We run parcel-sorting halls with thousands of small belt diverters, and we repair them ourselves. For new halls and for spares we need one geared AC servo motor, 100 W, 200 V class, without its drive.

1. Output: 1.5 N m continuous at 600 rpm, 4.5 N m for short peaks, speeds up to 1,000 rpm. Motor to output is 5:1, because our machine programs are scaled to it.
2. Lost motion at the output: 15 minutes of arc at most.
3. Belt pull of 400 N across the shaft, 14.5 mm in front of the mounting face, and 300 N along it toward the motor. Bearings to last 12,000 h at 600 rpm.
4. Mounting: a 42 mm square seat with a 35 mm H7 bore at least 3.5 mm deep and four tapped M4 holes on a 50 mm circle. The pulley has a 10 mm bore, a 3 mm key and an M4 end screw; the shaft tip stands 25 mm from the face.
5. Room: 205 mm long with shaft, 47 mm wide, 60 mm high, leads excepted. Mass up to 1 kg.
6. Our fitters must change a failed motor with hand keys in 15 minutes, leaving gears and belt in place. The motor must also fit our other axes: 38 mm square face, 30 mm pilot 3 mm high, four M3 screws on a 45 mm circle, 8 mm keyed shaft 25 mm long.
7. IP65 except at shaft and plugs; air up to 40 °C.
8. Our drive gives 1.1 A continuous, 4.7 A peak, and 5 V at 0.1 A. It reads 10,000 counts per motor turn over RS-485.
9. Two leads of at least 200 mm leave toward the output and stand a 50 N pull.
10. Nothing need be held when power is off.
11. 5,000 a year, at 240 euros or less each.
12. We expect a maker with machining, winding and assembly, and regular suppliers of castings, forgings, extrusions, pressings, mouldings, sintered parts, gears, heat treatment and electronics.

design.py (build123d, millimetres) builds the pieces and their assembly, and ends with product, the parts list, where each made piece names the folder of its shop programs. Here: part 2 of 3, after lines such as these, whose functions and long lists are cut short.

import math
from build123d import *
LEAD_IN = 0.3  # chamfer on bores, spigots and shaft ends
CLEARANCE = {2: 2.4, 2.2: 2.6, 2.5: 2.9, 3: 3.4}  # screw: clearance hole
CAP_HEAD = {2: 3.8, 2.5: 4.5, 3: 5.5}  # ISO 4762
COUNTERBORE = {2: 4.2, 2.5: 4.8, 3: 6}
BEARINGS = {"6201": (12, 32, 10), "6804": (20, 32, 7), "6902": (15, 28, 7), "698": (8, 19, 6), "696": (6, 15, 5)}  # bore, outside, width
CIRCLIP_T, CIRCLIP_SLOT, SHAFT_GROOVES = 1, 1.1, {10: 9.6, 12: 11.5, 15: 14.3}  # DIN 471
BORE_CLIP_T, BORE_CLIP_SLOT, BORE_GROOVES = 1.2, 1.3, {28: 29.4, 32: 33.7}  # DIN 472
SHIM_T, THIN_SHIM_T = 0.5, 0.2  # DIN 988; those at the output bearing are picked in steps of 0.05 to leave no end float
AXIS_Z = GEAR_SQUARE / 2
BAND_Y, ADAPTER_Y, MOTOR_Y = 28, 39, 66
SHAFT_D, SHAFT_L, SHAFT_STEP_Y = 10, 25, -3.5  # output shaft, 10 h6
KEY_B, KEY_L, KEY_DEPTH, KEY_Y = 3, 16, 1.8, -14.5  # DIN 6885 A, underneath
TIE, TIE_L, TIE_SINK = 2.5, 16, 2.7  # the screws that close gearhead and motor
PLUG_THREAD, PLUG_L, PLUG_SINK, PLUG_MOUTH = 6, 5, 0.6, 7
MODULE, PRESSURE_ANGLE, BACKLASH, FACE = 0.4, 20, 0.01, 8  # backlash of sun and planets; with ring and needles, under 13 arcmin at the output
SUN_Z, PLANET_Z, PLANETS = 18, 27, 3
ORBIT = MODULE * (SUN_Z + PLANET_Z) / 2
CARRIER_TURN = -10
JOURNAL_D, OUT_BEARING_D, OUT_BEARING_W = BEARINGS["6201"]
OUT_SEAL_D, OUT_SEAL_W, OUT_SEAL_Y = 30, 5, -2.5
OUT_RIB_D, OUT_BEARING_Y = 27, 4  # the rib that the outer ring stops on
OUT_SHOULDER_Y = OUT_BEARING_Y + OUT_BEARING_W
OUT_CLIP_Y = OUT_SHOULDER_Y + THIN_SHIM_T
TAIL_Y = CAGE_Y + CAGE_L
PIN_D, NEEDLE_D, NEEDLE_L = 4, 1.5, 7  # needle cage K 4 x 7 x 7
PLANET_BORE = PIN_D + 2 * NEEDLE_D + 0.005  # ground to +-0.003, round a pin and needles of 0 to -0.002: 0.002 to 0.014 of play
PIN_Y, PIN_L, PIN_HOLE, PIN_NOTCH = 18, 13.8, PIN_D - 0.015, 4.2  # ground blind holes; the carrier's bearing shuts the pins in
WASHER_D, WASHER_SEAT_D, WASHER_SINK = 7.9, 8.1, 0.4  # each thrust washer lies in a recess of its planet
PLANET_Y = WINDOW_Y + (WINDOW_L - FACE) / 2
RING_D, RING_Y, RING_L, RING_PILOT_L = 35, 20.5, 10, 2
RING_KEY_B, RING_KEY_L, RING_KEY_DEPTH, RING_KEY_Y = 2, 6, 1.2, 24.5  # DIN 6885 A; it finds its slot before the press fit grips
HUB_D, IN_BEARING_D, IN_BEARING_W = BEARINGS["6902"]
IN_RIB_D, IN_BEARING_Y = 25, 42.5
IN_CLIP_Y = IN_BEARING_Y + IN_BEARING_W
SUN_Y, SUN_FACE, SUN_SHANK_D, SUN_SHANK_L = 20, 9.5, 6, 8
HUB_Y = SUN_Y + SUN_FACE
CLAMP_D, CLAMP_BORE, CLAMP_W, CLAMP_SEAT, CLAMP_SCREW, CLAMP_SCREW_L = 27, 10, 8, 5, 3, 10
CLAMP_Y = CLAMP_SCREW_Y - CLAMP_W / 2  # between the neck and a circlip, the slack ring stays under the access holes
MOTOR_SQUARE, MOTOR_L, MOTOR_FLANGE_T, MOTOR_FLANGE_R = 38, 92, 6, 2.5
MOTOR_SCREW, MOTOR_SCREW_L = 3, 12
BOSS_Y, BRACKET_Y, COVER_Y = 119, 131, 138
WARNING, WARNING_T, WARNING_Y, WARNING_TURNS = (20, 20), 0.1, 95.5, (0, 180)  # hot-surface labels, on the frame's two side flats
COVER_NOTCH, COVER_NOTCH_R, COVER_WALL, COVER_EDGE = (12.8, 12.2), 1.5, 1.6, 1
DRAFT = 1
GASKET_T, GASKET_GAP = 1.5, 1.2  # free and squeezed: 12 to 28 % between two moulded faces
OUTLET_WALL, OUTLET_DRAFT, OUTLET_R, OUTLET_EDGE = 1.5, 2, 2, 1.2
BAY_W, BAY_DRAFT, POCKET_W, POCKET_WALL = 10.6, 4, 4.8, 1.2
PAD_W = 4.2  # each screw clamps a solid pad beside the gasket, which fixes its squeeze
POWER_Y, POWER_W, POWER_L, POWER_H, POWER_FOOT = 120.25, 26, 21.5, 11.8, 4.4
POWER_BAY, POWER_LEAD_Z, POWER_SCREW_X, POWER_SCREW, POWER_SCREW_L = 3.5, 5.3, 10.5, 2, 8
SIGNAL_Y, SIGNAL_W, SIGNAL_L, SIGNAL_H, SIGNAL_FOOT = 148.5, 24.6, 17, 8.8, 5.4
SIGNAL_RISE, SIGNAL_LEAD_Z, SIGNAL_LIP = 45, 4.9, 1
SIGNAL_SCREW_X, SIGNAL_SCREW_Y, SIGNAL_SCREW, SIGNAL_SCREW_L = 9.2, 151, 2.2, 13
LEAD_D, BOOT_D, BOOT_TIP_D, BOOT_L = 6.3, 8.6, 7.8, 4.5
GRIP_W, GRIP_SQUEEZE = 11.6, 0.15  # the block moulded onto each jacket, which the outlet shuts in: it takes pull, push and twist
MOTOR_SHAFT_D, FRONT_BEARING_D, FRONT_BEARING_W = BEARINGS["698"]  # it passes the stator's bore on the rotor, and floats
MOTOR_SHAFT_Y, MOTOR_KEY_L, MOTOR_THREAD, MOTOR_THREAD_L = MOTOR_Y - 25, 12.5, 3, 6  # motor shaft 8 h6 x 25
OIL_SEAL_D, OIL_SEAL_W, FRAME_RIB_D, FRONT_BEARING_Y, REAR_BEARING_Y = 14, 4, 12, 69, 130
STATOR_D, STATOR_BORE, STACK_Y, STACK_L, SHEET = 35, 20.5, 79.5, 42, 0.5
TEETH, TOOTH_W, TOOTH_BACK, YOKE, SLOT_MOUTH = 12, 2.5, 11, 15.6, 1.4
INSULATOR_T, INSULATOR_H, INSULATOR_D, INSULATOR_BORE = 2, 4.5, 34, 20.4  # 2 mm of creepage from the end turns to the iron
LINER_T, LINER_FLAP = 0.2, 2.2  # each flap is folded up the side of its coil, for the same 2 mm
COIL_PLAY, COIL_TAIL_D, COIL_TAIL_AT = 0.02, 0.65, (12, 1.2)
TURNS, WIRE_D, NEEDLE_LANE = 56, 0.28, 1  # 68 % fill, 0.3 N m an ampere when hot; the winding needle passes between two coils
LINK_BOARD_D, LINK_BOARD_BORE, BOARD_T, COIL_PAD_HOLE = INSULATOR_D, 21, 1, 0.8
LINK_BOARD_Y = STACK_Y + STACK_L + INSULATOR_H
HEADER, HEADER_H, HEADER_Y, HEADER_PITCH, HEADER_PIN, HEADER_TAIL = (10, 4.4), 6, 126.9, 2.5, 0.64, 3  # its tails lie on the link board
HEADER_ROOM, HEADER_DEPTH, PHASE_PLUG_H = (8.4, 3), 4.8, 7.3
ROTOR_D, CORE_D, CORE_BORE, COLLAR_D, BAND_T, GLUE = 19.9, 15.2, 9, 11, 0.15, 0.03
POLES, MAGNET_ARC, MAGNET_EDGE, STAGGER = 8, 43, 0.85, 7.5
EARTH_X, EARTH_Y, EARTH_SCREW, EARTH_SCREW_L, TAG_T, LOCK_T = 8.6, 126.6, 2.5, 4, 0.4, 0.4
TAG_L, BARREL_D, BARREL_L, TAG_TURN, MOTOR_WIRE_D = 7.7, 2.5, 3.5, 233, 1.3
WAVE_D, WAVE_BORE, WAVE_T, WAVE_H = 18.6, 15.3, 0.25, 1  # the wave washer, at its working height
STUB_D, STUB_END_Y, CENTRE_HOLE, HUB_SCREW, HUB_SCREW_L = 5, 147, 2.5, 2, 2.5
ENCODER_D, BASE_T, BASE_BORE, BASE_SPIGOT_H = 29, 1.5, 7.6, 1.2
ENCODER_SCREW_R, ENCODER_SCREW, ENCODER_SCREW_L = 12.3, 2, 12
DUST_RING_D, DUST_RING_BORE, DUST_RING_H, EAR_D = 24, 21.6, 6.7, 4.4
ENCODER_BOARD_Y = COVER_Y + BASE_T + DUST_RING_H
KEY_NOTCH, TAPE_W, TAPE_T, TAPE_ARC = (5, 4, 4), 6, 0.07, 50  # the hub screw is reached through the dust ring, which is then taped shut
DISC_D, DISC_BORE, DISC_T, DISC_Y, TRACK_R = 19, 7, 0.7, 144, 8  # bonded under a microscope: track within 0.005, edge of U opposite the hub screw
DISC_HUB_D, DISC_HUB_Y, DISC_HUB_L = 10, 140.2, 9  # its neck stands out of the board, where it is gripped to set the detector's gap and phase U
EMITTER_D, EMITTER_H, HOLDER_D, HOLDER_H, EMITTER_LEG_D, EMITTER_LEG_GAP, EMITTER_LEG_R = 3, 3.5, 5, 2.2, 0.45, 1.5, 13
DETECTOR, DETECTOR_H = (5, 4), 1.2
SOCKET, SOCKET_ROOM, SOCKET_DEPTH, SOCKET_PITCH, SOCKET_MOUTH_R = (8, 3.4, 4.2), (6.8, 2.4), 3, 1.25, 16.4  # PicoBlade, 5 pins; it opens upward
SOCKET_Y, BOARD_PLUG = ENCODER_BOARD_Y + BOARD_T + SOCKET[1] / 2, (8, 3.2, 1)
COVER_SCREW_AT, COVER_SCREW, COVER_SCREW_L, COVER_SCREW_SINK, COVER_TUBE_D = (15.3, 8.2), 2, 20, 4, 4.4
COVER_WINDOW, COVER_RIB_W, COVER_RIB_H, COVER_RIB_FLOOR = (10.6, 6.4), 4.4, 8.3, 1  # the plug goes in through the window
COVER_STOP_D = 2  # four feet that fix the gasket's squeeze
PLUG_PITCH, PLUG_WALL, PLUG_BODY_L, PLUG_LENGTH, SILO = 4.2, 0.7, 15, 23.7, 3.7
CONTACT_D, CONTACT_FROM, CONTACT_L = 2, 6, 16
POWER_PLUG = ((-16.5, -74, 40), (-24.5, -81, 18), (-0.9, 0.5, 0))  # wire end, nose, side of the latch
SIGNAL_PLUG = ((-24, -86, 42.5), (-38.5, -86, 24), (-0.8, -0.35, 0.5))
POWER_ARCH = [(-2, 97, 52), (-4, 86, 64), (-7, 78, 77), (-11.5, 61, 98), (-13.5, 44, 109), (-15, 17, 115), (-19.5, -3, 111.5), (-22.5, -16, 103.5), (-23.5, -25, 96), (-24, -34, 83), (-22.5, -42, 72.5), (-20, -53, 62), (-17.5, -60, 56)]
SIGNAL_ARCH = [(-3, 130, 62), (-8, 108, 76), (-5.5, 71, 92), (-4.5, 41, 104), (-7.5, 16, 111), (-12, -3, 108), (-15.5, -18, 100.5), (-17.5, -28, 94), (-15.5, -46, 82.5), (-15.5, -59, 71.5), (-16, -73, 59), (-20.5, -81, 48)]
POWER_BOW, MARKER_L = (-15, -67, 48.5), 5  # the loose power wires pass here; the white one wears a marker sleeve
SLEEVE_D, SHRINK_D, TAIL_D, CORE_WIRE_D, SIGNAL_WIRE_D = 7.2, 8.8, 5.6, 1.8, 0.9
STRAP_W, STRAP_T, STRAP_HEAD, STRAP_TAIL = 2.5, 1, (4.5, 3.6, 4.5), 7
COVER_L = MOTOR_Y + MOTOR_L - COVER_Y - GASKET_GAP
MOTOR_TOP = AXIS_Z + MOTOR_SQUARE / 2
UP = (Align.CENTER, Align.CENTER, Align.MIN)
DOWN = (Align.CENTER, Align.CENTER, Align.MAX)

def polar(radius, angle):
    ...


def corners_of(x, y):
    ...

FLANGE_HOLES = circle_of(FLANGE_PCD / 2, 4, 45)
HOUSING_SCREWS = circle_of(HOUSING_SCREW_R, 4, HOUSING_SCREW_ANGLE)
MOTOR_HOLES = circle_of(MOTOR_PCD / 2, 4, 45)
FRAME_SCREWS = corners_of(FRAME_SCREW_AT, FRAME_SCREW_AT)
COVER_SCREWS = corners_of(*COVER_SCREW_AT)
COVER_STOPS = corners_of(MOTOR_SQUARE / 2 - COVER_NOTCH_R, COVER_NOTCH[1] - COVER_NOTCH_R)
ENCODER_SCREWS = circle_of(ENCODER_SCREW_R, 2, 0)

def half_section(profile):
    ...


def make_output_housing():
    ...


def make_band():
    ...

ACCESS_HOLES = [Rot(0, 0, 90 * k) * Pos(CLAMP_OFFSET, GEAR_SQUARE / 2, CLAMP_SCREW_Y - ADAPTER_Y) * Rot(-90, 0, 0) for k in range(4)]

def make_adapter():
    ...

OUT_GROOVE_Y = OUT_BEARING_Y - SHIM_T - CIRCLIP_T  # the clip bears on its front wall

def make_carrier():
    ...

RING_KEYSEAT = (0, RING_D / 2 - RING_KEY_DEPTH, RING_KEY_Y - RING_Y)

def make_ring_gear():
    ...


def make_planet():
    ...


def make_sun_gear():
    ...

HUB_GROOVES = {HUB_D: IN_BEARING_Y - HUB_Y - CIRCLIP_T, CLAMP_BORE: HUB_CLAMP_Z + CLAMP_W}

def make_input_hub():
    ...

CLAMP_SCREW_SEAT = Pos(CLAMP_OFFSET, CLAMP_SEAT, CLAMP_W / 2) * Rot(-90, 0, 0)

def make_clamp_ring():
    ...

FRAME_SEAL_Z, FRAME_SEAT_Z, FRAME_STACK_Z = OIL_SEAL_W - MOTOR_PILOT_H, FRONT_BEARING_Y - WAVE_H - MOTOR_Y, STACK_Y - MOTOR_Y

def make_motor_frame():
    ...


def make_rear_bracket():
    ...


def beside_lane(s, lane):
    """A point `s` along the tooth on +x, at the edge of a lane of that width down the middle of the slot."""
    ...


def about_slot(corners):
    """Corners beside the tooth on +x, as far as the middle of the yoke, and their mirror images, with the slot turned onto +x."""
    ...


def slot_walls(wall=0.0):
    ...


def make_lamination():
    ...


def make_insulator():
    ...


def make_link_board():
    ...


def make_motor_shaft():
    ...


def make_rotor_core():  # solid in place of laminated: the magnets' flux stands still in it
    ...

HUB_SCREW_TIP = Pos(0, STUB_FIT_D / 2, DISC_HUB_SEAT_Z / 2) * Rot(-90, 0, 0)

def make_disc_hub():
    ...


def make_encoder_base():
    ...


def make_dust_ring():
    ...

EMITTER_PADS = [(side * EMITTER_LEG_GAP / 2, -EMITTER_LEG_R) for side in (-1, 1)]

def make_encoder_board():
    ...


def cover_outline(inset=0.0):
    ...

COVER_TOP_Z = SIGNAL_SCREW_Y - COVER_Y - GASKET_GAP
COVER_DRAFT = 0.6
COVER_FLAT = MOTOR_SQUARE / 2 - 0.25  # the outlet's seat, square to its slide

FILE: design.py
def cover_room():
    inside = COVER_L - COVER_WALL
    with BuildPart() as room:
        extrude(cover_outline(COVER_WALL), inside, dir=(0, 0, 1), taper=COVER_DRAFT)
        with BuildSketch():  # tubes for the screws, joined to the corners
            with Locations(*COVER_SCREWS):
                Circle(COVER_TUBE_D / 2)
            with Locations(*corners_of(COVER_SCREW_AT[0] + 1.5, COVER_SCREW_AT[1] + 1.5)):
                Rectangle(3, 3 + COVER_TUBE_D)
                Rectangle(3 + COVER_TUBE_D, 3)
        extrude(amount=inside, taper=-COVER_DRAFT, mode=Mode.SUBTRACT)
        with BuildSketch(Plane.XY.offset(inside - COVER_SCREW_SINK)):  # the same wall round the sunk heads
            with Locations(*COVER_SCREWS):
                Circle(COUNTERBORE[COVER_SCREW] / 2 + 1.1)
            with Locations(*corners_of(COVER_SCREW_AT[0] + 1.5, COVER_SCREW_AT[1] + 1.5)):
                Rectangle(3, 5.2 + COUNTERBORE[COVER_SCREW])
                Rectangle(5.2 + COUNTERBORE[COVER_SCREW], 3)
        extrude(amount=COVER_L, taper=-COVER_DRAFT, mode=Mode.SUBTRACT)
        with BuildSketch(Plane.XY.offset(COVER_TOP_Z - COVER_RIB_W / 2)):  # ribs for the outlet's screws
            with Locations(*[(side * (SIGNAL_SCREW_X + 1), MOTOR_SQUARE / 2) for side in (-1, 1)]):
                RectangleRounded(COVER_RIB_W + 2, 2 * COVER_RIB_H, 1)
        extrude(amount=COVER_L, taper=-COVER_DRAFT, mode=Mode.SUBTRACT)
    return room.part


def make_encoder_cover():
    with BuildPart() as cover:
        extrude(cover_outline(), COVER_L, dir=(0, 0, 1), taper=COVER_DRAFT)
        fillet(cover.faces().sort_by(Axis.Z)[-1].edges(), COVER_EDGE)
        with Locations((0, COVER_FLAT, 0)):
            Box(MOTOR_SQUARE, 2, 3 * COVER_L, align=(Align.CENTER, Align.MIN, Align.CENTER), mode=Mode.SUBTRACT)
        add(cover_room(), mode=Mode.SUBTRACT)
        for place in COVER_SCREWS:
            with Locations(place):
                Cone(CLEARANCE[COVER_SCREW] / 2 + 0.15, CLEARANCE[COVER_SCREW] / 2, COVER_L - COVER_SCREW_SINK, align=UP, mode=Mode.SUBTRACT)
            with Locations((*place, COVER_L)):
                Cone(COUNTERBORE[COVER_SCREW] / 2, COUNTERBORE[COVER_SCREW] / 2 + 0.05, COVER_SCREW_SINK, align=DOWN, mode=Mode.SUBTRACT)
        add(cover_top_holes(), mode=Mode.SUBTRACT)
        with Locations(*COVER_STOPS):
            Cylinder(COVER_STOP_D / 2, GASKET_GAP, align=DOWN)
    return cover.part


def cover_top_holes():
    with BuildPart() as holes:
        with BuildSketch(Plane.XZ.offset(-MOTOR_SQUARE / 2)):
            with Locations(*[(side * SIGNAL_SCREW_X, COVER_TOP_Z) for side in (-1, 1)]):
                Circle(0.8 * SIGNAL_SCREW / 2)
        extrude(amount=COVER_RIB_H - COVER_RIB_FLOOR)
        with BuildSketch(Plane.XZ.offset(-MOTOR_SQUARE / 2)):
            with Locations((0, SOCKET_Y + 1 - COVER_Y - GASKET_GAP)):
                RectangleRounded(*COVER_WINDOW, 1)
        extrude(amount=COVER_WALL + 0.5)
    return holes.part


def make_cover_gasket():
    with BuildPart() as gasket:
        with BuildSketch():
            add(cover_outline(0.2))
            Circle(ENCODER_D / 2 + 0.3, mode=Mode.SUBTRACT)
            with Locations(*COVER_SCREWS):
                Circle(CLEARANCE[COVER_SCREW] / 2, mode=Mode.SUBTRACT)
            with Locations(*[(x + math.copysign(COVER_NOTCH_R, x), y + math.copysign(COVER_NOTCH_R, y)) for x, y in COVER_STOPS]):
                RectangleRounded(*[2 * COVER_NOTCH_R + COVER_STOP_D + 0.3] * 2, COVER_STOP_D / 2 + 0.15, mode=Mode.SUBTRACT)
        extrude(amount=GASKET_T)
    return gasket.part


# ================================================================ lead outlets: z is up, the lead leaves toward -y
POWER_SCREWS = [(side * POWER_SCREW_X, 0) for side in (-1, 1)]
SIGNAL_SCREWS = [(side * SIGNAL_SCREW_X, SIGNAL_SCREW_Y - SIGNAL_Y) for side in (-1, 1)]
POWER_MOUTH = Pos(0, POWER_BAY - POWER_L / 2, POWER_LEAD_Z) * Rot(90 - DRAFT, 0, 0)  # z points out along the lead
SIGNAL_MOUTH = Pos(0, (SIGNAL_LEAD_Z - SIGNAL_LIP) * math.tan(math.radians(SIGNAL_RISE)) - SIGNAL_L / 2, SIGNAL_LEAD_Z) * Rot(90 - SIGNAL_RISE, 0, 0)
POWER_BOX = (POWER_W, POWER_L, POWER_H, POWER_SCREWS, POWER_MOUTH)
SIGNAL_BOX = (SIGNAL_W, SIGNAL_L, SIGNAL_H, SIGNAL_SCREWS, SIGNAL_MOUTH)


def bay(mouth, grown=0.0):
    """The recess from whose floor the lead leaves; its cheeks lean out toward the top, and `grown` gives the wall behind it."""
    lean = math.tan(math.radians(BAY_DRAFT)) * POWER_H
    with BuildPart() as recess:
        with BuildSketch(Plane.XZ):
            Polygon(*[(side * (BAY_W / 2 + grown + lean * rise), POWER_H * rise) for side, rise in ((-1, -0.1), (1, -0.1), (1, 1.1), (-1, 1.1))], align=None)
        extrude(amount=POWER_L, both=True)
        split(bisect_by=Plane(mouth).offset(-grown), keep=Keep.TOP)
    return recess.part


def lead_slot(mouth, width):
    """Through the bay's floor and open below, so that the outlet comes down over a lead that is plugged in."""
    wider = POWER_H * math.tan(math.radians(OUTLET_DRAFT))
    with BuildPart() as slot:
        with BuildSketch(Plane(mouth)):
            Circle(width / 2)
            Polygon((width / 2, 0), (-width / 2, 0), (-width / 2 - wider, -POWER_H), (width / 2 + wider, -POWER_H), align=None)
        extrude(amount=-OUTLET_WALL - 0.4)
        split(bisect_by=Plane.XY, keep=Keep.TOP)
    return slot.part


def grip_back(screws):
    """The grip reaches back to two ribs, which carry on the front walls of the screw pockets."""
    return screws[0][1] - POCKET_W / 2 - POCKET_WALL


def screw_pockets(screws, wall=0.0):
    with BuildSketch() as pockets:
        with Locations(*[(x + math.copysign(POCKET_W, x), y) for x, y in screws]):
            SlotCenterToCenter(2 * POCKET_W, POCKET_W + 2 * wall)
    return pockets.sketch


def outlet_room(width, length, height, screws, mouth):
    with BuildPart() as room:
        with BuildSketch():
            RectangleRounded(width - 2 * OUTLET_WALL, length - 2 * OUTLET_WALL, OUTLET_R / 2)
        extrude(amount=height - OUTLET_WALL, taper=OUTLET_DRAFT)
        extrude(screw_pockets(screws, POCKET_WALL), height, taper=-DRAFT, mode=Mode.SUBTRACT)
        with BuildSketch():
            with Locations(*[(x, grip_back(screws)) for x, _ in screws]):
                Rectangle(2 * abs(screws[0][0]) - BOOT_D, POCKET_WALL, align=(Align.CENTER, Align.MIN))
        extrude(amount=height, taper=-DRAFT, mode=Mode.SUBTRACT)
        add(bay(mouth, OUTLET_WALL), mode=Mode.SUBTRACT)
    return room.part


def outlet(width, length, height, screws, mouth, screw, foot):
    """A drafted box, open below, with a pocket in each side for a screw."""
    with BuildPart() as cap:
        with BuildSketch():
            RectangleRounded(width, length, OUTLET_R)
        extrude(amount=height, taper=OUTLET_DRAFT)
        fillet(cap.faces().sort_by(Axis.Z)[-1].edges(), OUTLET_EDGE)
        extrude(Pos(0, 0, foot) * screw_pockets(screws), height, taper=-DRAFT, mode=Mode.SUBTRACT)
        with BuildSketch():
            add(screw_pockets(screws, (PAD_W - POCKET_W) / 2))
            Rectangle(width, length, mode=Mode.INTERSECT)
        extrude(amount=-GASKET_GAP)
        with Locations(*screws):
            Hole(CLEARANCE[screw] / 2)
        add(bay(mouth), mode=Mode.SUBTRACT)
        add(outlet_room(width, length, height, screws, mouth), mode=Mode.SUBTRACT)
        add(lead_slot(mouth, BOOT_D - 2 * GRIP_SQUEEZE), mode=Mode.SUBTRACT)
    return cap.part


def make_power_outlet():
    return outlet(*POWER_BOX, POWER_SCREW, POWER_FOOT)


def make_encoder_outlet():
    return outlet(*SIGNAL_BOX, SIGNAL_SCREW, SIGNAL_FOOT)


def lead_grip(length, screws, mouth):
    """Moulded onto the jacket: a block behind the bay's floor, a neck in its slot and a boot outside."""
    with BuildPart() as grip:
        with Locations((0, grip_back(screws))):
            Box(GRIP_W, length, POWER_H - OUTLET_WALL - LEAD_IN, align=(Align.CENTER, Align.MAX, Align.MIN))
        split(bisect_by=Plane(mouth).offset(-OUTLET_WALL), keep=Keep.BOTTOM)
        add(lead_slot(mouth, BOOT_D))
        split(bisect_by=Plane.XZ.offset(length / 2), keep=Keep.BOTTOM)
        with Locations(mouth):
            Cone(BOOT_D / 2, BOOT_TIP_D / 2, BOOT_L, align=UP)
            Cylinder(LEAD_D / 2, 2 * length, mode=Mode.SUBTRACT)
    return grip.part


def make_power_grip():
    return lead_grip(POWER_L, POWER_SCREWS, POWER_MOUTH)


def make_encoder_grip():
    return lead_grip(SIGNAL_L, SIGNAL_SCREWS, SIGNAL_MOUTH)


def outlet_gasket(width, length, screws, front, notch=0.0):
    """Its front strip is wider by `front`, to lie under the grip, and is notched where the bay is open to the frame."""
    with BuildSketch() as window:
        with Locations((0, front / 2)):
            RectangleRounded(width - 2 * OUTLET_WALL, length - 2 * OUTLET_WALL - front, OUTLET_R / 2)
        add(screw_pockets(screws, POCKET_WALL), mode=Mode.SUBTRACT)
    with BuildPart() as gasket:
        with BuildSketch():
            RectangleRounded(width, length, OUTLET_R)
            add(screw_pockets(screws, (PAD_W - POCKET_W) / 2 + 0.2), mode=Mode.SUBTRACT)
            add(window.sketch, mode=Mode.SUBTRACT)
            if notch:
                with Locations((0, -length / 2)):
                    RectangleRounded(BAY_W, 2 * notch, 0.5, mode=Mode.SUBTRACT)
        extrude(amount=GASKET_T)
    return gasket.part


def make_power_gasket():
    return outlet_gasket(POWER_W, POWER_L, POWER_SCREWS, POWER_BAY + OUTLET_WALL, POWER_BAY)


def make_encoder_gasket():
    return outlet_gasket(SIGNAL_W, SIGNAL_L, SIGNAL_SCREWS, OUTLET_WALL)


# ================================================================ bought parts
def make_ring(outside, bore, length):
    with BuildPart() as ring:
        Cylinder(outside / 2, length, align=UP)
        Hole(bore / 2)
    return ring.part


def ball_track(size, play=0.0):
    bore, outside, width = BEARINGS[size]
    with BuildSketch(Plane.XZ) as track:
        with Locations(((bore + outside) / 4, width / 2)):
            Circle(0.15 * (outside - bore) + play)
    return track.sketch


def make_inner_ring(size):
    bore, outside, width = BEARINGS[size]
    shoulder = bore + 0.32 * (outside - bore)
    with BuildPart() as ring:
        revolve(half_section([(shoulder, 0), (shoulder, width), (bore, width, 0.2), (bore, 0, 0.2)]), Axis.Z)
        revolve(ball_track(size, 0.02), Axis.Z, mode=Mode.SUBTRACT)
    return ring.part


def make_outer_ring(size):
    """With balls, cage and seals as one."""
    bore, outside, width = BEARINGS[size]
    seal, race = bore + 0.32 * (outside - bore) + 0.1, outside - 0.26 * (outside - bore)
    with BuildPart() as ring:
        revolve(half_section([(outside, 0, 0.2), (outside, width, 0.2), (race, width), (race, width - 0.3), (seal, width - 0.3), (seal, 0.3), (race, 0.3), (race, 0)]), Axis.Z)
        revolve(ball_track(size), Axis.Z)
    return ring.part


def make_lip_seal(shaft, outside, w):
    """The air side lies on z = 0."""
    lip, rim = shaft + 0.3 * (outside - shaft), outside - 0.18 * (outside - shaft)
    air_side = [(shaft + 1, 0.3), (lip, 0.3), (lip + 0.6, 0), (lip + 1.6, 0), (lip + 2, 0.4), (rim, 0.4), (rim + 0.4, 0), (outside, 0, 0.2)]
    oil_side = [(outside, w, 0.3), (rim - 0.4, w), (rim - 0.4, 1.6), (shaft + 3.4, 1.6), (shaft + 3.4, w - 0.6), (shaft + 1.6, w - 0.6), (shaft, w - 1.5), (shaft + 1, 1.6)]
    with BuildPart() as seal:
        revolve(half_section(air_side + oil_side), Axis.Z)
    return seal.part


def make_shaft_circlip(shaft):
    inner, lug, back = SHAFT_GROOVES[shaft] / 2, 3.3, max(0.15 * shaft, 1.8)
    wide, gap, hole = (3.4, 3.3, 1.7) if shaft > 10 else (3, 2.4, 1.5)
    across = (gap + wide) / 2
    with BuildPart() as ring:
        with BuildSketch():
            with Locations((0, 0.2 * back)):
                Circle(inner + 0.8 * back)
            with Locations((-across, -0.6 * inner), (across, -0.6 * inner)):
                Rectangle(wide, inner + lug, align=(Align.CENTER, Align.MAX))
            Circle(inner + lug, mode=Mode.INTERSECT)
            Circle(inner, mode=Mode.SUBTRACT)
            Rectangle(gap, inner + 2 * lug, align=(Align.CENTER, Align.MAX), mode=Mode.SUBTRACT)
            down = math.sqrt((inner + lug - hole) ** 2 - across**2)
            with Locations((-across, -down), (across, -down)):
                Circle(hole / 2, mode=Mode.SUBTRACT)
        extrude(amount=CIRCLIP_T)
    return ring.part


def make_bore_circlip(bore):
    outer, (lug, back, gap, hole) = BORE_GROOVES[bore] / 2, {28: (4.8, 2.9, 5.4, 2), 32: (5.4, 3.2, 6.6, 2.5)}[bore]
    reach, across = outer - lug + hole, gap / 2 + hole
    turn = math.asin(across / reach)
    with BuildPart() as ring:
        with BuildSketch():
            Circle(outer + back)
            with Locations((0, -0.2 * back)):
                Circle(outer - 0.8 * back, mode=Mode.SUBTRACT)
            with Locations(Rot(0, 0, math.degrees(turn))), Locations((-gap / 4, -outer)):
                Rectangle(2 * hole + gap / 2, 2 * lug)
            mirror(about=Plane.YZ)
            Circle(outer, mode=Mode.INTERSECT)
            Rectangle(gap, 2 * outer, align=(Align.CENTER, Align.MAX), mode=Mode.SUBTRACT)
            with Locations(*[(side * across, -reach * math.cos(turn)) for side in (-1, 1)]):
                Circle(hole / 2, mode=Mode.SUBTRACT)
        extrude(amount=BORE_CLIP_T)
    return ring.part


def make_wave_washer():
    turns, wave = [math.radians(10 * k) for k in range(36)], (WAVE_H - WAVE_T) / 2
    edges = [Edge.make_spline([(d / 2 * math.cos(a), d / 2 * math.sin(a), wave + wave * math.cos(3 * a)) for a in turns], periodic=True) for d in (WAVE_BORE, WAVE_D)]
    with BuildPart() as washer:
        extrude(Face.make_surface_from_curves(*edges), amount=WAVE_T, dir=(0, 0, 1))
    return washer.part


def make_needle_cage():
    middle = (PIN_D + PLANET_BORE) / 4
    with BuildPart() as cage:
        Cylinder(middle + NEEDLE_D / 4, NEEDLE_L, align=UP)
        Hole(middle - NEEDLE_D / 4)
        with Locations((0, 0, 0.8)), PolarLocations(middle, 8):
            Cylinder(NEEDLE_D / 2, NEEDLE_L - 1.6, align=UP)
    return cage.part


def make_dowel(d, length, end):
    with BuildPart() as pin:
        Cylinder(d / 2, length, align=UP)
        chamfer(pin.edges().filter_by(GeomType.CIRCLE), end)
    return pin.part


def make_key(side, length):
    with BuildPart() as key:
        with BuildSketch():
            SlotOverall(length, side)
        extrude(amount=side)
        chamfer(key.edges().filter_by(Plane.XY), 0.2)
    return key.part


def make_cap_screw(d, length):
    key = {2: 1.5, 2.5: 2, 3: 2.5}[d]
    with BuildPart() as screw:
        revolve(half_section([(0, -length), (d, -length, 0.12 * d), (d, 0), (CAP_HEAD[d], 0), (CAP_HEAD[d], d, 0.08 * d), (0, d)]), Axis.Z)
        with BuildSketch(Plane.XY.offset(d)):
            RegularPolygon(key / 2, 6, major_radius=False)
        extrude(amount=-0.55 * d, mode=Mode.SUBTRACT)
    return screw.part


def make_pan_screw(d, length, point=False):
    head, high = (4.2, 1.8) if point else (2 * d, 0.8 * d)
    tip = [(0.4, -length), (d, 0.8 * d - length)] if point else [(d, -length, 0.12 * d)]
    with BuildPart() as screw:
        revolve(half_section([(0, -length), *tip, (d, 0), (head, 0), (head, high), (0, high)]), Axis.Z)
        fillet(screw.edges().filter_by(GeomType.CIRCLE).sort_by(Axis.Z)[-1], 0.55 * high)
        with BuildSketch(Plane.XY.offset(high)):
            Rectangle(0.5 * head, 0.12 * head)
            Rectangle(0.12 * head, 0.5 * head)
        extrude(amount=-0.6 * high, mode=Mode.SUBTRACT)
    return screw.part


def make_set_screw(d, length):
    with BuildPart() as screw:
        revolve(half_section([(0, -length), (d, -length, 0.12 * d), (d, 0, 0.06 * d), (0, 0)]), Axis.Z)
        with BuildSketch():
            RegularPolygon({2: 0.9, 6: 3}[d] / 2, 6, major_radius=False)
        extrude(amount=-0.4 * length, mode=Mode.SUBTRACT)
    return screw.part


def make_slot_liner():
    """Its flaps lie in the slot's mouth during winding, and are then folded in."""
    outside, inside = (about_slot([beside_lane(TOOTH_BACK + LINER_FLAP, lane), beside_lane(TOOTH_BACK + wall, lane), *slot_walls(wall)]) for wall, lane in ((0, NEEDLE_LANE - 2 * LINER_T), (LINER_T, NEEDLE_LANE)))
    with BuildPart() as liner:
        with BuildSketch():
            Polygon(*outside, *inside[::-1], align=None)
        extrude(amount=STACK_L + 2 * INSULATOR_T, dir=(0, 0, 1))
    return liner.part


def make_coil():
    """Wound round the tooth on +x; the stack's middle is z = 0."""
    near, far = TOOTH_BACK + LINER_T + COIL_PLAY, YOKE - LINER_T - COIL_PLAY
    eye = (TOOTH_W + 2 * LINER_T, STACK_L + 2 * INSULATOR_T)
    with BuildPart() as coil:
        for s in (near, far):
            build = beside_lane(s, NEEDLE_LANE)[1] - eye[0] / 2
            with BuildSketch(Plane.YZ.offset(s)):
                RectangleRounded(eye[0] + 2 * build, eye[1] + 2 * build, build + 0.3)
        loft(ruled=True)
        with Locations(*[(COIL_TAIL_AT[0], side * COIL_TAIL_AT[1], eye[1] / 2 + 0.5) for side in (-1, 1)]):
            Cylinder(COIL_TAIL_D / 2, INSULATOR_H - INSULATOR_T + BOARD_T - 0.2, align=UP)  # start and end of the wire, twisted and tinned
        Box(STATOR_D, *eye, mode=Mode.SUBTRACT)
    return coil.part


def make_magnet():
    inner, crown, half = CORE_D / 2, ROTOR_D / 2 - BAND_T, MAGNET_ARC / 2
    with BuildPart() as magnet:
        with BuildSketch():
            with BuildLine():
                ThreePointArc(polar(inner, -half), (inner, 0), polar(inner, half))
                ThreePointArc(polar(inner + MAGNET_EDGE, -half), (crown, 0), polar(inner + MAGNET_EDGE, half))
                for side in (-half, half):
                    Line(polar(inner, side), polar(inner + MAGNET_EDGE, side))
            make_face()
        extrude(amount=STACK_L / 2, dir=(0, 0, 1))
    return magnet.part


def make_emitter():
    """Stands on the encoder base at the track; its legs run out under the dust ring and up to the board."""
    with BuildPart() as emitter:
        with Locations((0, -TRACK_R)):
            Cylinder(EMITTER_D / 2, EMITTER_H, align=UP)
        fillet(emitter.edges().filter_by(GeomType.CIRCLE).sort_by(Axis.Z)[-1], EMITTER_D / 3)
        for x, y in EMITTER_PADS:
            with Locations((x, y, 0.2)):
                Box(0.4, EMITTER_LEG_R - TRACK_R, 0.4, align=(Align.CENTER, Align.MIN, Align.MIN))
                Cylinder(EMITTER_LEG_D / 2, DUST_RING_H + BOARD_T + 0.3, align=UP)
    return emitter.part


def make_block(size, height):
    with BuildPart() as block:
        Box(*size, height, align=UP)
    return block.part


def make_notch_tape():
    radius, lean = DUST_RING_D / 2, TAPE_W * math.tan(math.radians(DRAFT / 2))
    with BuildPart() as tape:
        with BuildSketch(Plane.XZ):
            Polygon((radius, 0), (radius + TAPE_T, 0), (radius + TAPE_T - lean, TAPE_W), (radius - lean, TAPE_W), align=None)
        revolve(axis=Axis.Z, revolution_arc=TAPE_ARC)
    return tape.part


def make_earth_tag():
    with BuildPart() as tag:
        with BuildSketch():
            Circle(2.5)
            Rectangle(TAG_L - 1, BARREL_D - 0.5, align=(Align.MIN, Align.CENTER))
            Circle(1.35, mode=Mode.SUBTRACT)
        extrude(amount=TAG_T)
        with BuildSketch(Plane.YZ.offset(TAG_L)):  # the crimped barrel
            with Locations((0, BARREL_D / 2 + 0.05)):
                Circle(BARREL_D / 2)
                Circle(MOTOR_WIRE_D / 2, mode=Mode.SUBTRACT)
        extrude(amount=-BARREL_L)
    return tag.part


PHASE_PINS = [(k * HEADER_PITCH, LINK_BOARD_Y + BOARD_T + HEADER_PIN / 2 - HEADER_Y) for k in (-1, 0, 1)]  # U, V, W
SIGNAL_PINS = [(k * SOCKET_PITCH, 0) for k in range(-2, 3)]


def keyed_room(size):
    """The room in a socket, which its plug fills; two corners are cut, so that it goes in one way only."""
    with BuildSketch() as room:
        Rectangle(*size)
        chamfer(room.vertices().group_by(Axis.Y)[0], 0.6)
    return room.sketch


def make_phase_header():
    """It opens upward, and its underside is z = 0."""
    with BuildPart() as header:
        with BuildSketch():
            RectangleRounded(*HEADER, 0.5)
        extrude(amount=HEADER_H)
        extrude(Pos(0, 0, HEADER_H - HEADER_DEPTH) * keyed_room(HEADER_ROOM), HEADER_DEPTH, mode=Mode.SUBTRACT)
        with Locations(Plane.XY.offset(-HEADER_TAIL)), Locations(*PHASE_PINS):
            Box(HEADER_PIN, HEADER_PIN, HEADER_TAIL + HEADER_H - 1, align=UP)
    return header.part


def make_phase_plug():
    with BuildPart() as plug:
        extrude(keyed_room(HEADER_ROOM), PHASE_PLUG_H)
        with Locations(*PHASE_PINS):
            Hole(MOTOR_WIRE_D / 2)
    return plug.part


def make_board_connector():
    """Its mouth is z = 0."""
    with BuildPart() as socket:
        Box(*SOCKET, align=DOWN)
        extrude(keyed_room(SOCKET_ROOM), -SOCKET_DEPTH, mode=Mode.SUBTRACT)
    return socket.part


def make_board_plug():
    with BuildPart() as plug:
        Box(*BOARD_PLUG, align=UP)
        extrude(keyed_room(SOCKET_ROOM), -SOCKET_DEPTH)
        with Locations(Plane.XY.offset(BOARD_PLUG[2])), Locations(*SIGNAL_PINS):
            Hole(SIGNAL_WIRE_D / 2, SOCKET_DEPTH)
    return plug.part


def plug_cells(columns):
    return [((row - 0.5) * PLUG_PITCH, (column - (columns - 1) / 2) * PLUG_PITCH) for row in (0, 1) for column in range(columns)]


def make_plug(columns):
    """Wires enter at z = 0; the latch is on +x."""
    wide, long = 2 * (PLUG_PITCH + PLUG_WALL), columns * PLUG_PITCH + 2 * PLUG_WALL
    side = wide / 2
    with BuildPart() as plug:
        with BuildSketch():
            RectangleRounded(wide, long, 0.7)
        extrude(amount=PLUG_BODY_L)
        with BuildSketch():
            RectangleRounded(wide + 0.6, long + 0.6, 0.9)
        extrude(amount=1.5)
        with BuildSketch():
            with Locations(*plug_cells(columns)):
                RectangleRounded(SILO, SILO, 0.8)
        extrude(amount=PLUG_LENGTH)
        with BuildSketch(Plane.XZ):  # the rocking latch
            Polygon((side, 9), (side + 2, 9), (side + 2.8, 1), (side + 4, 1), (side + 3.2, 10), (side + 3.2, 18), (side + 2, 20), (side + 0.8, 17.5), (side + 2, 17.5), (side + 2, 11), (side, 11), align=None)
        extrude(amount=2, both=True)
        with BuildSketch():
            with Locations(*plug_cells(columns)):
                Rectangle(SILO - 0.3, SILO - 0.3)
        extrude(amount=CONTACT_FROM, mode=Mode.SUBTRACT)
        with Locations(*plug_cells(columns)):
            Hole(CONTACT_D / 2)
    return plug.part


def make_cable_tie(lead, apart, tail=0):
    """Drawn round one lead, or two that lie `apart` along x; the head is on +y, and a tail may be left standing out on -y."""
    with BuildPart() as tie:
        with BuildSketch():
            RectangleRounded(apart + lead + 2 * STRAP_T, lead + 2 * STRAP_T, lead / 2 + STRAP_T - 0.1)
            RectangleRounded(apart + lead, lead, lead / 2 - 0.1, mode=Mode.SUBTRACT)
        extrude(amount=STRAP_W / 2, both=True)
        with Locations((0, (lead + STRAP_HEAD[1] + STRAP_T) / 2)):
            Box(*STRAP_HEAD)
        if tail:
            with Locations(Pos(0, -(lead + STRAP_T) / 2) * Rot(65, 0, 0)):
                Box(STRAP_W, STRAP_T, tail, align=UP)
    return tie.part


# ================================================================ places
def at(y, turn=0.0, x=0.0, up=0.0):
    """A piece's place at a station, turned about the axis and then set off it."""
    return Location(Plane((0, y, AXIS_Z), x_dir=(-1, 0, 0), z_dir=(0, 1, 0))) * Rot(0, 0, turn) * Pos(x, up)


FLIP = Rot(180, 0, 0)
PLANET_TURNS = [CARRIER_TURN + 90 + 360 * k / PLANETS for k in range(PLANETS)]
TOOTH_TURNS = [90 + 360 * k / TEETH for k in range(TEETH)]
POWER_SEAT = Pos(0, POWER_Y, MOTOR_TOP + GASKET_GAP)
SIGNAL_SEAT = Pos(0, SIGNAL_Y, AXIS_Z + COVER_FLAT + GASKET_GAP)
UNDER = -(GASKET_T + GASKET_GAP) / 2  # a gasket lies evenly in its gap
EARTH_TAG = Pos(EARTH_X, EARTH_Y, MOTOR_TOP + LOCK_T) * Rot(0, 0, TAG_TURN)
HEADER_SEAT = Pos(0, HEADER_Y, AXIS_Z + LINK_BOARD_D / 2)
PHASE_PLUG_SEAT = HEADER_SEAT * Pos(0, 0, HEADER_H - HEADER_DEPTH)
SOCKET_SEAT = Pos(0, SOCKET_Y, AXIS_Z + SOCKET_MOUTH_R)
POWER_CELLS, SIGNAL_CELLS = plug_cells(2), plug_cells(3)[:2] + plug_cells(3)[3:]


def placed(origin, along, side):
    """A place with z along the way given and x toward a side."""
    along, side = Vector(along).normalized(), Vector(side)
    return Location(Plane(origin, x_dir=side - along * along.dot(side), z_dir=along))


def spot(place, *point):
    return tuple(round(v, 2) for v in (place * Pos(*point)).position)


def heading(place, way=1):
    return tuple(round(way * v, 3) for v in Plane(place).z_dir)


def cable(d, finish, points, start=None, end=None):
    """Through the points, each passed in the direction from the one before to the one after."""
    ways = [Vector(points[min(k + 1, len(points) - 1)]) - Vector(points[max(k - 1, 0)]) for k in range(len(points))]
    ways = [start or ways[0], *ways[1:-1], end or ways[-1]]
    return {"d": d, "finish": finish, "through": [["frame", list(p), [round(v, 3) for v in Vector(way).normalized()]] for p, way in zip(points, ways)]}


def way_at(points, k):
    return tuple(Vector(points[min(k + 1, len(points) - 1)]) - Vector(points[k - 1]))


def copies(name, count, first=1):
    return [f"{name}-{k}" for k in range(first, first + count)]


if __name__ == "__main__":
    tie_screw, gear_pin, thrust_washer = make_cap_screw(TIE, TIE_L), make_dowel(PIN_D, PIN_L, LEAD_IN), make_ring(WASHER_D, PIN_D + 0.1, SHIM_T)
    planet, needles, access_plug, motor_screw = make_planet(), make_needle_cage(), make_set_screw(PLUG_THREAD, PLUG_L), make_cap_screw(MOTOR_SCREW, MOTOR_SCREW_L)
    lamination, insulator, liner, coil, magnet = make_lamination(), make_insulator(), make_slot_liner(), make_coil(), make_magnet()
    encoder_screw, cover_screw = make_pan_screw(ENCODER_SCREW, ENCODER_SCREW_L), make_cap_screw(COVER_SCREW, COVER_SCREW_L)
    power_screw, signal_screw = make_pan_screw(POWER_SCREW, POWER_SCREW_L), make_pan_screw(SIGNAL_SCREW, SIGNAL_SCREW_L, point=True)
    contact = make_ring(CONTACT_D, CONTACT_D - 0.5, CONTACT_L)
    warning = make_block(WARNING, WARNING_T)
    power_plug, signal_plug = (placed(wire_end, Vector(nose) - Vector(wire_end), latch) for wire_end, nose, latch in (POWER_PLUG, SIGNAL_PLUG))
    tied = Vector(POWER_ARCH[8]), Vector(SIGNAL_ARCH[7])
    front_tie = placed((tied[0] + tied[1]) / 2, way_at(POWER_ARCH, 8), tied[0] - tied[1])

    assembly = Compound(children=[
        at(0) * make_output_housing(),  # Output housing-1
        at(BAND_Y) * make_band(),  # Band-1
        at(ADAPTER_Y) * make_adapter(),  # Adapter-1
        at(RING_Y) * make_ring_gear(),  # Ring gear-1

        at(RING_Y) * Pos(*RING_KEYSEAT) * Rot(-90, 0, 90) * make_key(RING_KEY_B, RING_KEY_L),  # Ring key-1
        *[at(ADAPTER_Y - TIE_SINK, 0, *p) * tie_screw for p in HOUSING_SCREWS],  # Housing screw
        *[at(BAND_Y + TIE_SINK, 0, *p) * FLIP * tie_screw for p in FLANGE_HOLES],  # Tie screw
        *[at(ADAPTER_Y) * hole * Pos(0, 0, -PLUG_SINK) * access_plug for hole in ACCESS_HOLES],  # Access plug
        at(OUT_SEAL_Y) * make_lip_seal(JOURNAL_D, OUT_SEAL_D, OUT_SEAL_W),  # Output seal-1
        at(OUT_BEARING_Y) * make_outer_ring("6201"),  # Output bearing outer-1
        at(OUT_BEARING_Y) * make_inner_ring("6201"),  # Output bearing inner-1
        at(OUT_SHOULDER_Y) * make_ring(OUT_BEARING_D - 0.1, 22.1, THIN_SHIM_T),  # Housing shim-1
        at(OUT_CLIP_Y) * make_bore_circlip(OUT_BEARING_D),  # Housing circlip-1
        at(TAIL_Y) * make_outer_ring("6804"),  # Carrier bearing outer-1
        at(TAIL_Y) * make_inner_ring("6804"),  # Carrier bearing inner-1
        at(IN_CLIP_Y) * make_bore_circlip(IN_BEARING_D),  # Bore circlip-1
        at(0, CARRIER_TURN) * make_carrier(),  # Carrier-1
        at(KEY_Y, CARRIER_TURN, 0, KEY_DEPTH - SHAFT_D / 2) * Rot(90, 0, 90) * make_key(KEY_B, KEY_L),  # Output key-1
        at(OUT_BEARING_Y - SHIM_T) * make_ring(18, JOURNAL_D + 0.06, SHIM_T),  # Output shim-1
        at(OUT_GROOVE_Y) * make_shaft_circlip(JOURNAL_D),  # Output circlip-1
        *[at(PIN_Y, turn, ORBIT) * gear_pin for turn in PLANET_TURNS],  # Planet pin
        *[at(PLANET_Y + z, turn, ORBIT) * thrust_washer for turn in PLANET_TURNS for z in (WASHER_SINK - SHIM_T, FACE - WASHER_SINK)],  # Thrust washer
        *[at(PLANET_Y, turn, ORBIT) * planet for turn in PLANET_TURNS],  # Planet
        *[at(PLANET_Y + (FACE - NEEDLE_L) / 2, turn, ORBIT) * needles for turn in PLANET_TURNS],  # Needle cage
        at(SUN_Y) * make_sun_gear(),  # Sun gear-1
        at(HUB_Y) * make_input_hub(),  # Input hub-1
        at(IN_BEARING_Y) * make_outer_ring("6902"),  # Input bearing outer-1
        at(IN_BEARING_Y) * make_inner_ring("6902"),  # Input bearing inner-1
        at(HUB_Y + HUB_GROOVES[HUB_D]) * make_shaft_circlip(HUB_D),  # Hub circlip-1
        at(HUB_Y + HUB_GROOVES[CLAMP_BORE] + CIRCLIP_SLOT - CIRCLIP_T, 90) * make_shaft_circlip(CLAMP_BORE),  # Clamp circlip-1
        at(CLAMP_Y) * make_clamp_ring(),  # Clamp ring-1
        at(CLAMP_Y) * CLAMP_SCREW_SEAT * make_cap_screw(CLAMP_SCREW, CLAMP_SCREW_L),  # Clamp screw-1
        at(MOTOR_Y) * make_motor_frame(),  # Motor frame-1
        *[at(MOTOR_Y + MOTOR_FLANGE_T, 0, *p) * motor_screw for p in MOTOR_HOLES],  # Motor screw
        *[at(WARNING_Y, turn, MOTOR_SQUARE / 2) * Rot(0, 90, 0) * warning for turn in WARNING_TURNS],  # Warning label
        at(MOTOR_Y + FRAME_SEAL_Z) * FLIP * make_lip_seal(MOTOR_SHAFT_D, OIL_SEAL_D, OIL_SEAL_W),  # Oil seal-1
        at(FRONT_BEARING_Y) * make_outer_ring("698"),  # Front bearing outer-1
        at(FRONT_BEARING_Y) * make_inner_ring("698"),  # Front bearing inner-1
        *[at(STACK_Y + k * SHEET) * lamination for k in range(round(STACK_L / SHEET))],  # Lamination
        *[place * insulator for place in (at(STACK_Y) * FLIP, at(STACK_Y + STACK_L))],  # Insulator
        *[at(STACK_Y - INSULATOR_T, turn + 180 / TEETH) * liner for turn in TOOTH_TURNS],  # Slot liner
        *[at(STACK_Y + STACK_L / 2, turn) * coil for turn in TOOTH_TURNS],  # Coil
        at(LINK_BOARD_Y) * make_link_board(),  # Link board-1
        at(MOTOR_SHAFT_Y) * make_motor_shaft(),  # Motor shaft-1
        at(STACK_Y) * make_rotor_core(),  # Rotor core-1
        *[at(STACK_Y + row * STACK_L / 2, row * STAGGER + 360 * k / POLES) * magnet for row in range(2) for k in range(POLES)],  # Magnet
        at(STACK_Y) * make_ring(ROTOR_D, ROTOR_D - 2 * BAND_T, STACK_L),  # Magnet band-1
        at(REAR_BEARING_Y) * make_outer_ring("696"),  # Rear bearing outer-1
        at(REAR_BEARING_Y) * make_inner_ring("696"),  # Rear bearing inner-1
        at(FRONT_BEARING_Y - WAVE_H) * make_wave_washer(),  # Wave washer-1
        at(BRACKET_Y) * make_rear_bracket(),  # Rear bracket-1
        *[at(COVER_Y - TIE_SINK, 0, *p) * tie_screw for p in FRAME_SCREWS],  # Frame screw
        at(COVER_Y) * make_encoder_base(),  # Encoder base-1
        at(COVER_Y + BASE_T) * make_emitter(),  # Emitter-1
        at(DISC_HUB_Y) * make_disc_hub(),  # Disc hub-1
        at(DISC_Y) * make_ring(DISC_D, DISC_BORE, DISC_T),  # Code disc-1
        at(DISC_HUB_Y) * HUB_SCREW_TIP * Pos(0, 0, HUB_SCREW_L) * make_set_screw(HUB_SCREW, HUB_SCREW_L),  # Hub screw-1
        at(COVER_Y + BASE_T) * make_dust_ring(),  # Dust ring-1
        at(COVER_Y + BASE_T, 90 - TAPE_ARC / 2) * make_notch_tape(),  # Notch tape-1
        at(ENCODER_BOARD_Y) * make_encoder_board(),  # Encoder board-1
        at(ENCODER_BOARD_Y - DETECTOR_H, 0, 0, -TRACK_R) * make_block(DETECTOR, DETECTOR_H),  # Detector-1
        SOCKET_SEAT * make_board_connector(),  # Board connector-1
        SOCKET_SEAT * make_board_plug(),  # Board plug-1
        *[at(ENCODER_BOARD_Y + BOARD_T, 0, *p) * encoder_screw for p in ENCODER_SCREWS],  # Encoder screw
        at(COVER_Y + GASKET_GAP + UNDER) * make_cover_gasket(),  # Cover gasket-1
        at(COVER_Y + GASKET_GAP) * make_encoder_cover(),  # Encoder cover-1
        *[at(MOTOR_Y + MOTOR_L - COVER_SCREW_SINK, 0, *p) * cover_screw for p in COVER_SCREWS],  # Cover screw
        HEADER_SEAT * make_phase_header(),  # Phase header-1
        PHASE_PLUG_SEAT * make_phase_plug(),  # Phase plug-1
        EARTH_TAG * Pos(0, 0, -LOCK_T) * make_ring(5.5, 2.7, LOCK_T),  # Earth washer-1
        EARTH_TAG * make_earth_tag(),  # Earth tag-1
        EARTH_TAG * Pos(0, 0, TAG_T) * make_pan_screw(EARTH_SCREW, EARTH_SCREW_L),  # Earth screw-1
        POWER_SEAT * Pos(0, 0, UNDER) * make_power_gasket(),  # Power gasket-1
        POWER_SEAT * make_power_outlet(),  # Power outlet-1
        *[POWER_SEAT * Pos(*p, POWER_FOOT) * power_screw for p in POWER_SCREWS],  # Power outlet screw
        SIGNAL_SEAT * Pos(0, 0, UNDER) * make_encoder_gasket(),  # Encoder gasket-1
        SIGNAL_SEAT * make_encoder_outlet(),  # Encoder outlet-1
        *[SIGNAL_SEAT * Pos(*p, SIGNAL_FOOT) * signal_screw for p in SIGNAL_SCREWS],  # Encoder outlet screw
        POWER_SEAT * make_power_grip(),  # Power grip-1
        SIGNAL_SEAT * make_encoder_grip(),  # Encoder grip-1
        power_plug * make_plug(2),  # Power plug-1
        signal_plug * make_plug(3),  # Encoder plug-1
        *[plug * Pos(*p, CONTACT_FROM) * contact for plug, cells in ((power_plug, POWER_CELLS), (signal_plug, SIGNAL_CELLS)) for p in cells],  # Plug contact
        front_tie * make_cable_tie(SLEEVE_D, (tied[0] - tied[1]).length),  # Front tie-1
        placed(POWER_ARCH[3], way_at(POWER_ARCH, 3), (1, 0, 0)) * make_cable_tie(LEAD_D, 0, STRAP_TAIL),  # Rear tie-1
    ])

    # ---------------------------------------------------------------- leads
    power_mouth, signal_mouth = POWER_SEAT * POWER_MOUTH, SIGNAL_SEAT * SIGNAL_MOUTH
    JACKET_END = -4.2
    jackets = [
        cable(LEAD_D, "black rubber", [spot(power_mouth, 0, 0, JACKET_END), spot(power_mouth, 0, 0, BOOT_L), *POWER_ARCH[:11]], heading(power_mouth), way_at(POWER_ARCH, 10)),
        cable(SHRINK_D - 1, "black rubber", POWER_ARCH[10:12], way_at(POWER_ARCH, 10), way_at(POWER_ARCH, 11)),
        cable(TAIL_D, "black rubber", POWER_ARCH[11:], way_at(POWER_ARCH, 11)),
        cable(LEAD_D, "black rubber", [spot(signal_mouth, 0, 0, JACKET_END), spot(signal_mouth, 0, 0, BOOT_L), *SIGNAL_ARCH[:3]], heading(signal_mouth), way_at(SIGNAL_ARCH, 2)),
        cable(SLEEVE_D, "black rubber", SIGNAL_ARCH[2:10], way_at(SIGNAL_ARCH, 2), way_at(SIGNAL_ARCH, 9)),
        cable(SHRINK_D, "black rubber", SIGNAL_ARCH[9:11], way_at(SIGNAL_ARCH, 9), way_at(SIGNAL_ARCH, 10)),
        cable(TAIL_D, "black rubber", SIGNAL_ARCH[10:], way_at(SIGNAL_ARCH, 10)),
    ]
    POWER_COLOURS = ["red plastic", "white plastic", "black plastic", "green plastic"]
    SIGNAL_COLOURS = ["grey plastic", "black plastic", "white plastic", "purple plastic", "black plastic"]

    def beside(point, plug, cell, spread):
        return tuple(round(v, 2) for v in Vector(point) + (Vector(spot(plug, *cell, 0)) - plug.position) * spread)

    plug_wires = [
        cable(d, colour, [*[beside(point, plug, cell, spread) for point, spread in bundle], spot(plug, *cell, 0), spot(plug, *cell, CONTACT_FROM)], way_at(arch, len(arch) - 1), heading(plug))
        for d, bundle, arch, plug, cells, colours in (
            (CORE_WIRE_D, [(POWER_ARCH[-1], 0.45), (POWER_BOW, 0.7)], POWER_ARCH, power_plug, POWER_CELLS, POWER_COLOURS),
            (SIGNAL_WIRE_D + 0.3, [(SIGNAL_ARCH[-1], 0.3)], SIGNAL_ARCH, signal_plug, SIGNAL_CELLS, SIGNAL_COLOURS))
        for cell, colour in zip(cells, colours)]
    _, marked, along = plug_wires[POWER_COLOURS.index("white plastic")]["through"][1]
    marker = cable(CORE_WIRE_D + 1, "yellow plastic", [tuple(round(v, 2) for v in Vector(marked) + Vector(along) * side * MARKER_L / 2) for side in (-1, 1)])
    phase_wires = [
        cable(MOTOR_WIRE_D, colour, [spot(PHASE_PLUG_SEAT, -x, y, PHASE_PLUG_H), spot(POWER_SEAT, -0.9 * x, 3, 9), spot(power_mouth, -0.6 * x, 0.9, JACKET_END)], (0, 0, 1), heading(power_mouth))
        for (x, y), colour in zip(PHASE_PINS, POWER_COLOURS)]
    EARTH_LOOP = [(-1.5, -2.2, 0.6), (-5.2, 1, 0.9), (-2.6, 3.5, 2), (0, 1, 3.6)]  # 18 mm of slack against the phases' 3: the earth is the last to go taut
    earth_wire = cable(MOTOR_WIRE_D, "green plastic", [spot(EARTH_TAG, TAG_L, 0, BARREL_D / 2), *[spot(POWER_SEAT, *p) for p in EARTH_LOOP], spot(power_mouth, 0, -1.4, JACKET_END)], (*polar(1, TAG_TURN), 0), heading(power_mouth))
    signal_wires = [
        cable(SIGNAL_WIRE_D, colour, [spot(SOCKET_SEAT, x, y, BOARD_PLUG[2]), spot(signal_mouth, 0.76 * x, 0, JACKET_END)], (0, 0, 1), heading(signal_mouth))
        for (x, y), colour in zip(SIGNAL_PINS, SIGNAL_COLOURS)]

    # ---------------------------------------------------------------- product
    def made(folder, material, finish):
        return {"folder": folder, "material": material, "finish": finish}

    def bought(name, material, finish, grams, **more):
        return {"bought": name, "material": material, "finish": finish, "grams": grams, **more}

    def put(names, way, travel):
        return {"put": [names] if isinstance(names, str) else names, "from": list(way), "travel": travel}

    def outward(turn):
        return tuple(round(v, 4) for v in Plane(at(0, turn)).x_dir)

    FRONT, REAR, ABOVE = (0, -1, 0), (0, 1, 0), (0, 0, 1)
    BRIGHT, GREY, BLACK, CREAM = "#d4d6d8 anodised aluminium", "#7d7b76 paint", "black plastic", "#d8cba0 plastic"
    laminations, coils, liners, magnets = copies("Lamination", round(STACK_L / SHEET)), copies("Coil", TEETH), copies("Slot liner", TEETH), copies("Magnet", 2 * POLES)
    planets = [f"planet {k + 1}" for k in range(PLANETS)]
    RATED_NM, PEAK_NM, TOP_RPM, EFFICIENCY = 0.32, 0.95, 5000, 0.95
    RADIAL_N, AXIAL_N = 400, 300

    product = {
        "name": "100 W AC servo motor with 5:1 planetary gearhead",
        "yearly": 5000,
        "pieces": {
            "Output housing": made("output_housing", "aluminium 6061-T6", BRIGHT),
            "Band": made("band", "aluminium 6061-T6", "#9c1230 anodised aluminium"),
            "Adapter": made("adapter", "aluminium 6061-T6", BRIGHT),
            "Carrier": made("carrier", "alloy steel 42CrMo4", "ground steel"),
            "Ring gear": made("ring_gear", "alloy steel 42CrMo4", "steel"),
            "Planet": made("planet", "bearing steel 100Cr6", "steel"),
            "Sun gear": made("sun_gear", "case-hardening steel 16MnCr5", "steel"),
            "Input hub": made("input_hub", "alloy steel 42CrMo4", "steel"),
            "Clamp ring": made("clamp_ring", "alloy steel 42CrMo4", "blackened steel"),
            "Motor frame": made("motor_frame", "aluminium A380", GREY),
            "Rear bracket": made("rear_bracket", "aluminium A380", GREY),
            "Lamination": made("lamination", "electrical steel M400-50A", "steel"),
            "Insulator": made("insulator", "PBT-GF30 V0", "white plastic"),
            "Link board": made("link_board", "FR4", "green"),
            "Motor shaft": made("motor_shaft", "steel C45", "ground steel"),
            "Rotor core": made("rotor_core", "free-cutting steel 11SMnPb30", "steel"),
            "Disc hub": made("disc_hub", "brass C360", "brass"),
            "Encoder base": made("encoder_base", "PPS-GF40", BLACK),
            "Dust ring": made("dust_ring", "PPS-GF40", BLACK),
            "Encoder board": made("encoder_board", "FR4", "green"),
            "Encoder cover": made("encoder_cover", "PBT-GF30 V0", BLACK),
            "Power outlet": made("power_outlet", "PBT-GF30 V0", BLACK),
            "Encoder outlet": made("encoder_outlet", "PBT-GF30 V0", BLACK),
            "Power grip": made("power_grip", "TPU", "black rubber"),
            "Encoder grip": made("encoder_grip", "TPU", "black rubber"),
            "Cover gasket": made("cover_gasket", "rubber FKM", "black rubber"),
            "Power gasket": made("power_gasket", "rubber FKM", "black rubber"),
            "Encoder gasket": made("encoder_gasket", "rubber NBR", "black rubber"),
            **{name: {"bought": f"ISO4762 M{TIE}x{TIE_L}", "finish": finish} for name, finish in (("Housing screw", "blackened steel"), ("Tie screw", "blackened steel"), ("Frame screw", "zinc steel"))},
            "Motor screw": {"bought": f"ISO4762 M{MOTOR_SCREW}x{MOTOR_SCREW_L}", "finish": "zinc steel"},
            "Clamp screw": {"bought": f"ISO4762 M{CLAMP_SCREW}x{CLAMP_SCREW_L}", "finish": "blackened steel"},
            "Hub screw": {"bought": f"ISO4026 M{HUB_SCREW}x{HUB_SCREW_L}"},
            "Cover screw": {"bought": f"ISO4762 M{COVER_SCREW}x{COVER_SCREW_L}", "finish": "blackened steel"},
            "Encoder screw": {"bought": f"ISO7045 M{ENCODER_SCREW}x{ENCODER_SCREW_L}"},
            "Earth screw": {"bought": f"ISO7045 M{EARTH_SCREW}x{EARTH_SCREW_L}"},
            "Power outlet screw": {"bought": f"ISO7045 M{POWER_SCREW}x{POWER_SCREW_L}", "finish": "blackened steel"},
            "Encoder outlet screw": {"bought": f"TAPPING {SIGNAL_SCREW}x{SIGNAL_SCREW_L}", "finish": "blackened steel"},
            "Access plug": {"bought": f"ISO4026 M{PLUG_THREAD}x{PLUG_L}", "finish": "bright steel"},
            **{f"{name} bearing {ring}": {"bought": f"BEARING {size}"} for name, size in (("Output", "6201"), ("Carrier", "6804"), ("Input", "6902"), ("Front", "698"), ("Rear", "696")) for ring in ("inner", "outer")},
            # Both seals are of the narrow kind, have their lips toward the gears, and are drawn as fitted, without their oversize
            "Output seal": bought("rotary shaft seal 12 x 30 x 5, type A, nbr", "rubber", "black rubber", 5),
            "Oil seal": bought("rotary shaft seal 8 x 14 x 4, type A, fkm", "rubber", "black rubber", 0.8),
            "Bore circlip": bought("bore circlip DIN 472 28 x 1.2, groove 29.4 x 1.3", "spring steel", "blackened spring steel", 1.8),
            "Housing circlip": bought("bore circlip DIN 472 32 x 1.2, groove 33.7 x 1.3", "spring steel", "blackened spring steel", 2.3),
            "Clamp circlip": bought("shaft circlip DIN 471 10 x 1, groove 9.6 x 1.1", "spring steel", "blackened spring steel", 0.4),
            "Output circlip": bought("shaft circlip DIN 471 12 x 1, groove 11.5 x 1.1", "spring steel", "blackened spring steel", 0.5),
            "Hub circlip": bought("shaft circlip DIN 471 15 x 1, groove 14.3 x 1.1", "spring steel", "blackened spring steel", 0.7),
            "Output shim": bought("shim ring 12 x 18 x 0.5, steel, DIN 988", "steel", "steel", 0.55),
            "Housing shim": bought("shim ring 22 x 32 x 0.2, steel, DIN 988", "steel", "steel", 0.65),
            "Thrust washer": bought("shim ring 4 x 8 x 0.5, hardened steel, DIN 988", "steel", "steel", 0.15),
            "Planet pin": bought("needle roller NRB 4 x 13.8 G2, DIN 5402, 60 HRC", "hardened steel, 60 HRC", "ground steel", 1.4),
            "Ring key": bought("parallel key DIN6885 A 2 x 2 x 6, steel C45", "steel C45", "bright steel", 0.2),
            "Needle cage": bought("needle roller and cage bearing K 4 x 7 x 7 TN", "bearing steel 100Cr6", "bright steel", 0.6),
            "Output key": bought("parallel key DIN6885 A 3 x 3 x 16, steel C45", "steel C45", "bright steel", 1.1),
            "Wave washer": bought("wave spring washer for bearing 626, 18.6 x 15.3 x 0.25, 25 N, free height 1.9", "spring steel", "bright steel", 0.17, flexible=True),
            "Slot liner": bought("slot liner, polyester film 0.2, class F", "PET", "white plastic", 0.27, flexible=True),
            "Coil": bought(f"enamelled copper winding wire {WIRE_D}, grade 2, class F, {TURNS} turns, 1.1 A", "copper", "copper", 3.2),
            "Magnet": bought("arc magnet NdFeB N45SH, R7.6 x 2.2 x 21, nickel plated", "neodymium", "nickel", 1.75),
            "Magnet band": bought("glass-fibre and epoxy banding tape 0.15", "glass fibre", "#c9b970 plastic", 0.7),
            "Code disc": bought("glass code disc 19 x 7 x 0.7, 2500 lines with index and commutation tracks", "glass", "clear", 0.4),
            "Emitter": bought("infrared LED 850 nm with collimating lens, 3 mm, 20 mA, to 125 C", "epoxy", "clear", 0.1),
            "Detector": bought("phased-array photodiode encoder chip, 3.3 V, A B Z and U V W outputs, to 125 C", "epoxy", BLACK, 0.1),
            "Board connector": bought("PicoBlade connector, 5 pins, keyed side-entry header, 1 A, to 105 C", "PA6", "white plastic", 0.15),
            "Board plug": bought("PicoBlade plug, 5 pins, with crimp terminals, 1 A, to 105 C", "PA6", "white plastic", 0.1),
            "Notch tape": bought("self-adhesive polyimide tape 6 x 0.07", "polyimide", "#b8741a plastic", 0.01, flexible=True),
            "Warning label": bought("self-adhesive hot-surface warning label, ISO 7010 W017, 20 x 20 x 0.1, polyester, to 150 C", "PET", "yellow plastic", 0.06, flexible=True),
            "Phase header": bought("keyed header connector, 3 pins at 2.5, 250 V 5 A, to 125 C", "PA6", "white plastic", 0.35),
            "Phase plug": bought("keyed plug connector, 3 pins at 2.5, with crimp terminals, 250 V 5 A, to 125 C", "PA6", "white plastic", 0.3),
            "Earth washer": bought("toothed lock washer DIN 6798 A 2.7, 5.5 x 0.4", "spring steel", "zinc steel", 0.05),  # drawn without its teeth
            "Earth tag": bought("crimp ring terminal M2.5, 0.5 mm2, uninsulated", "copper", "tin", 0.2),
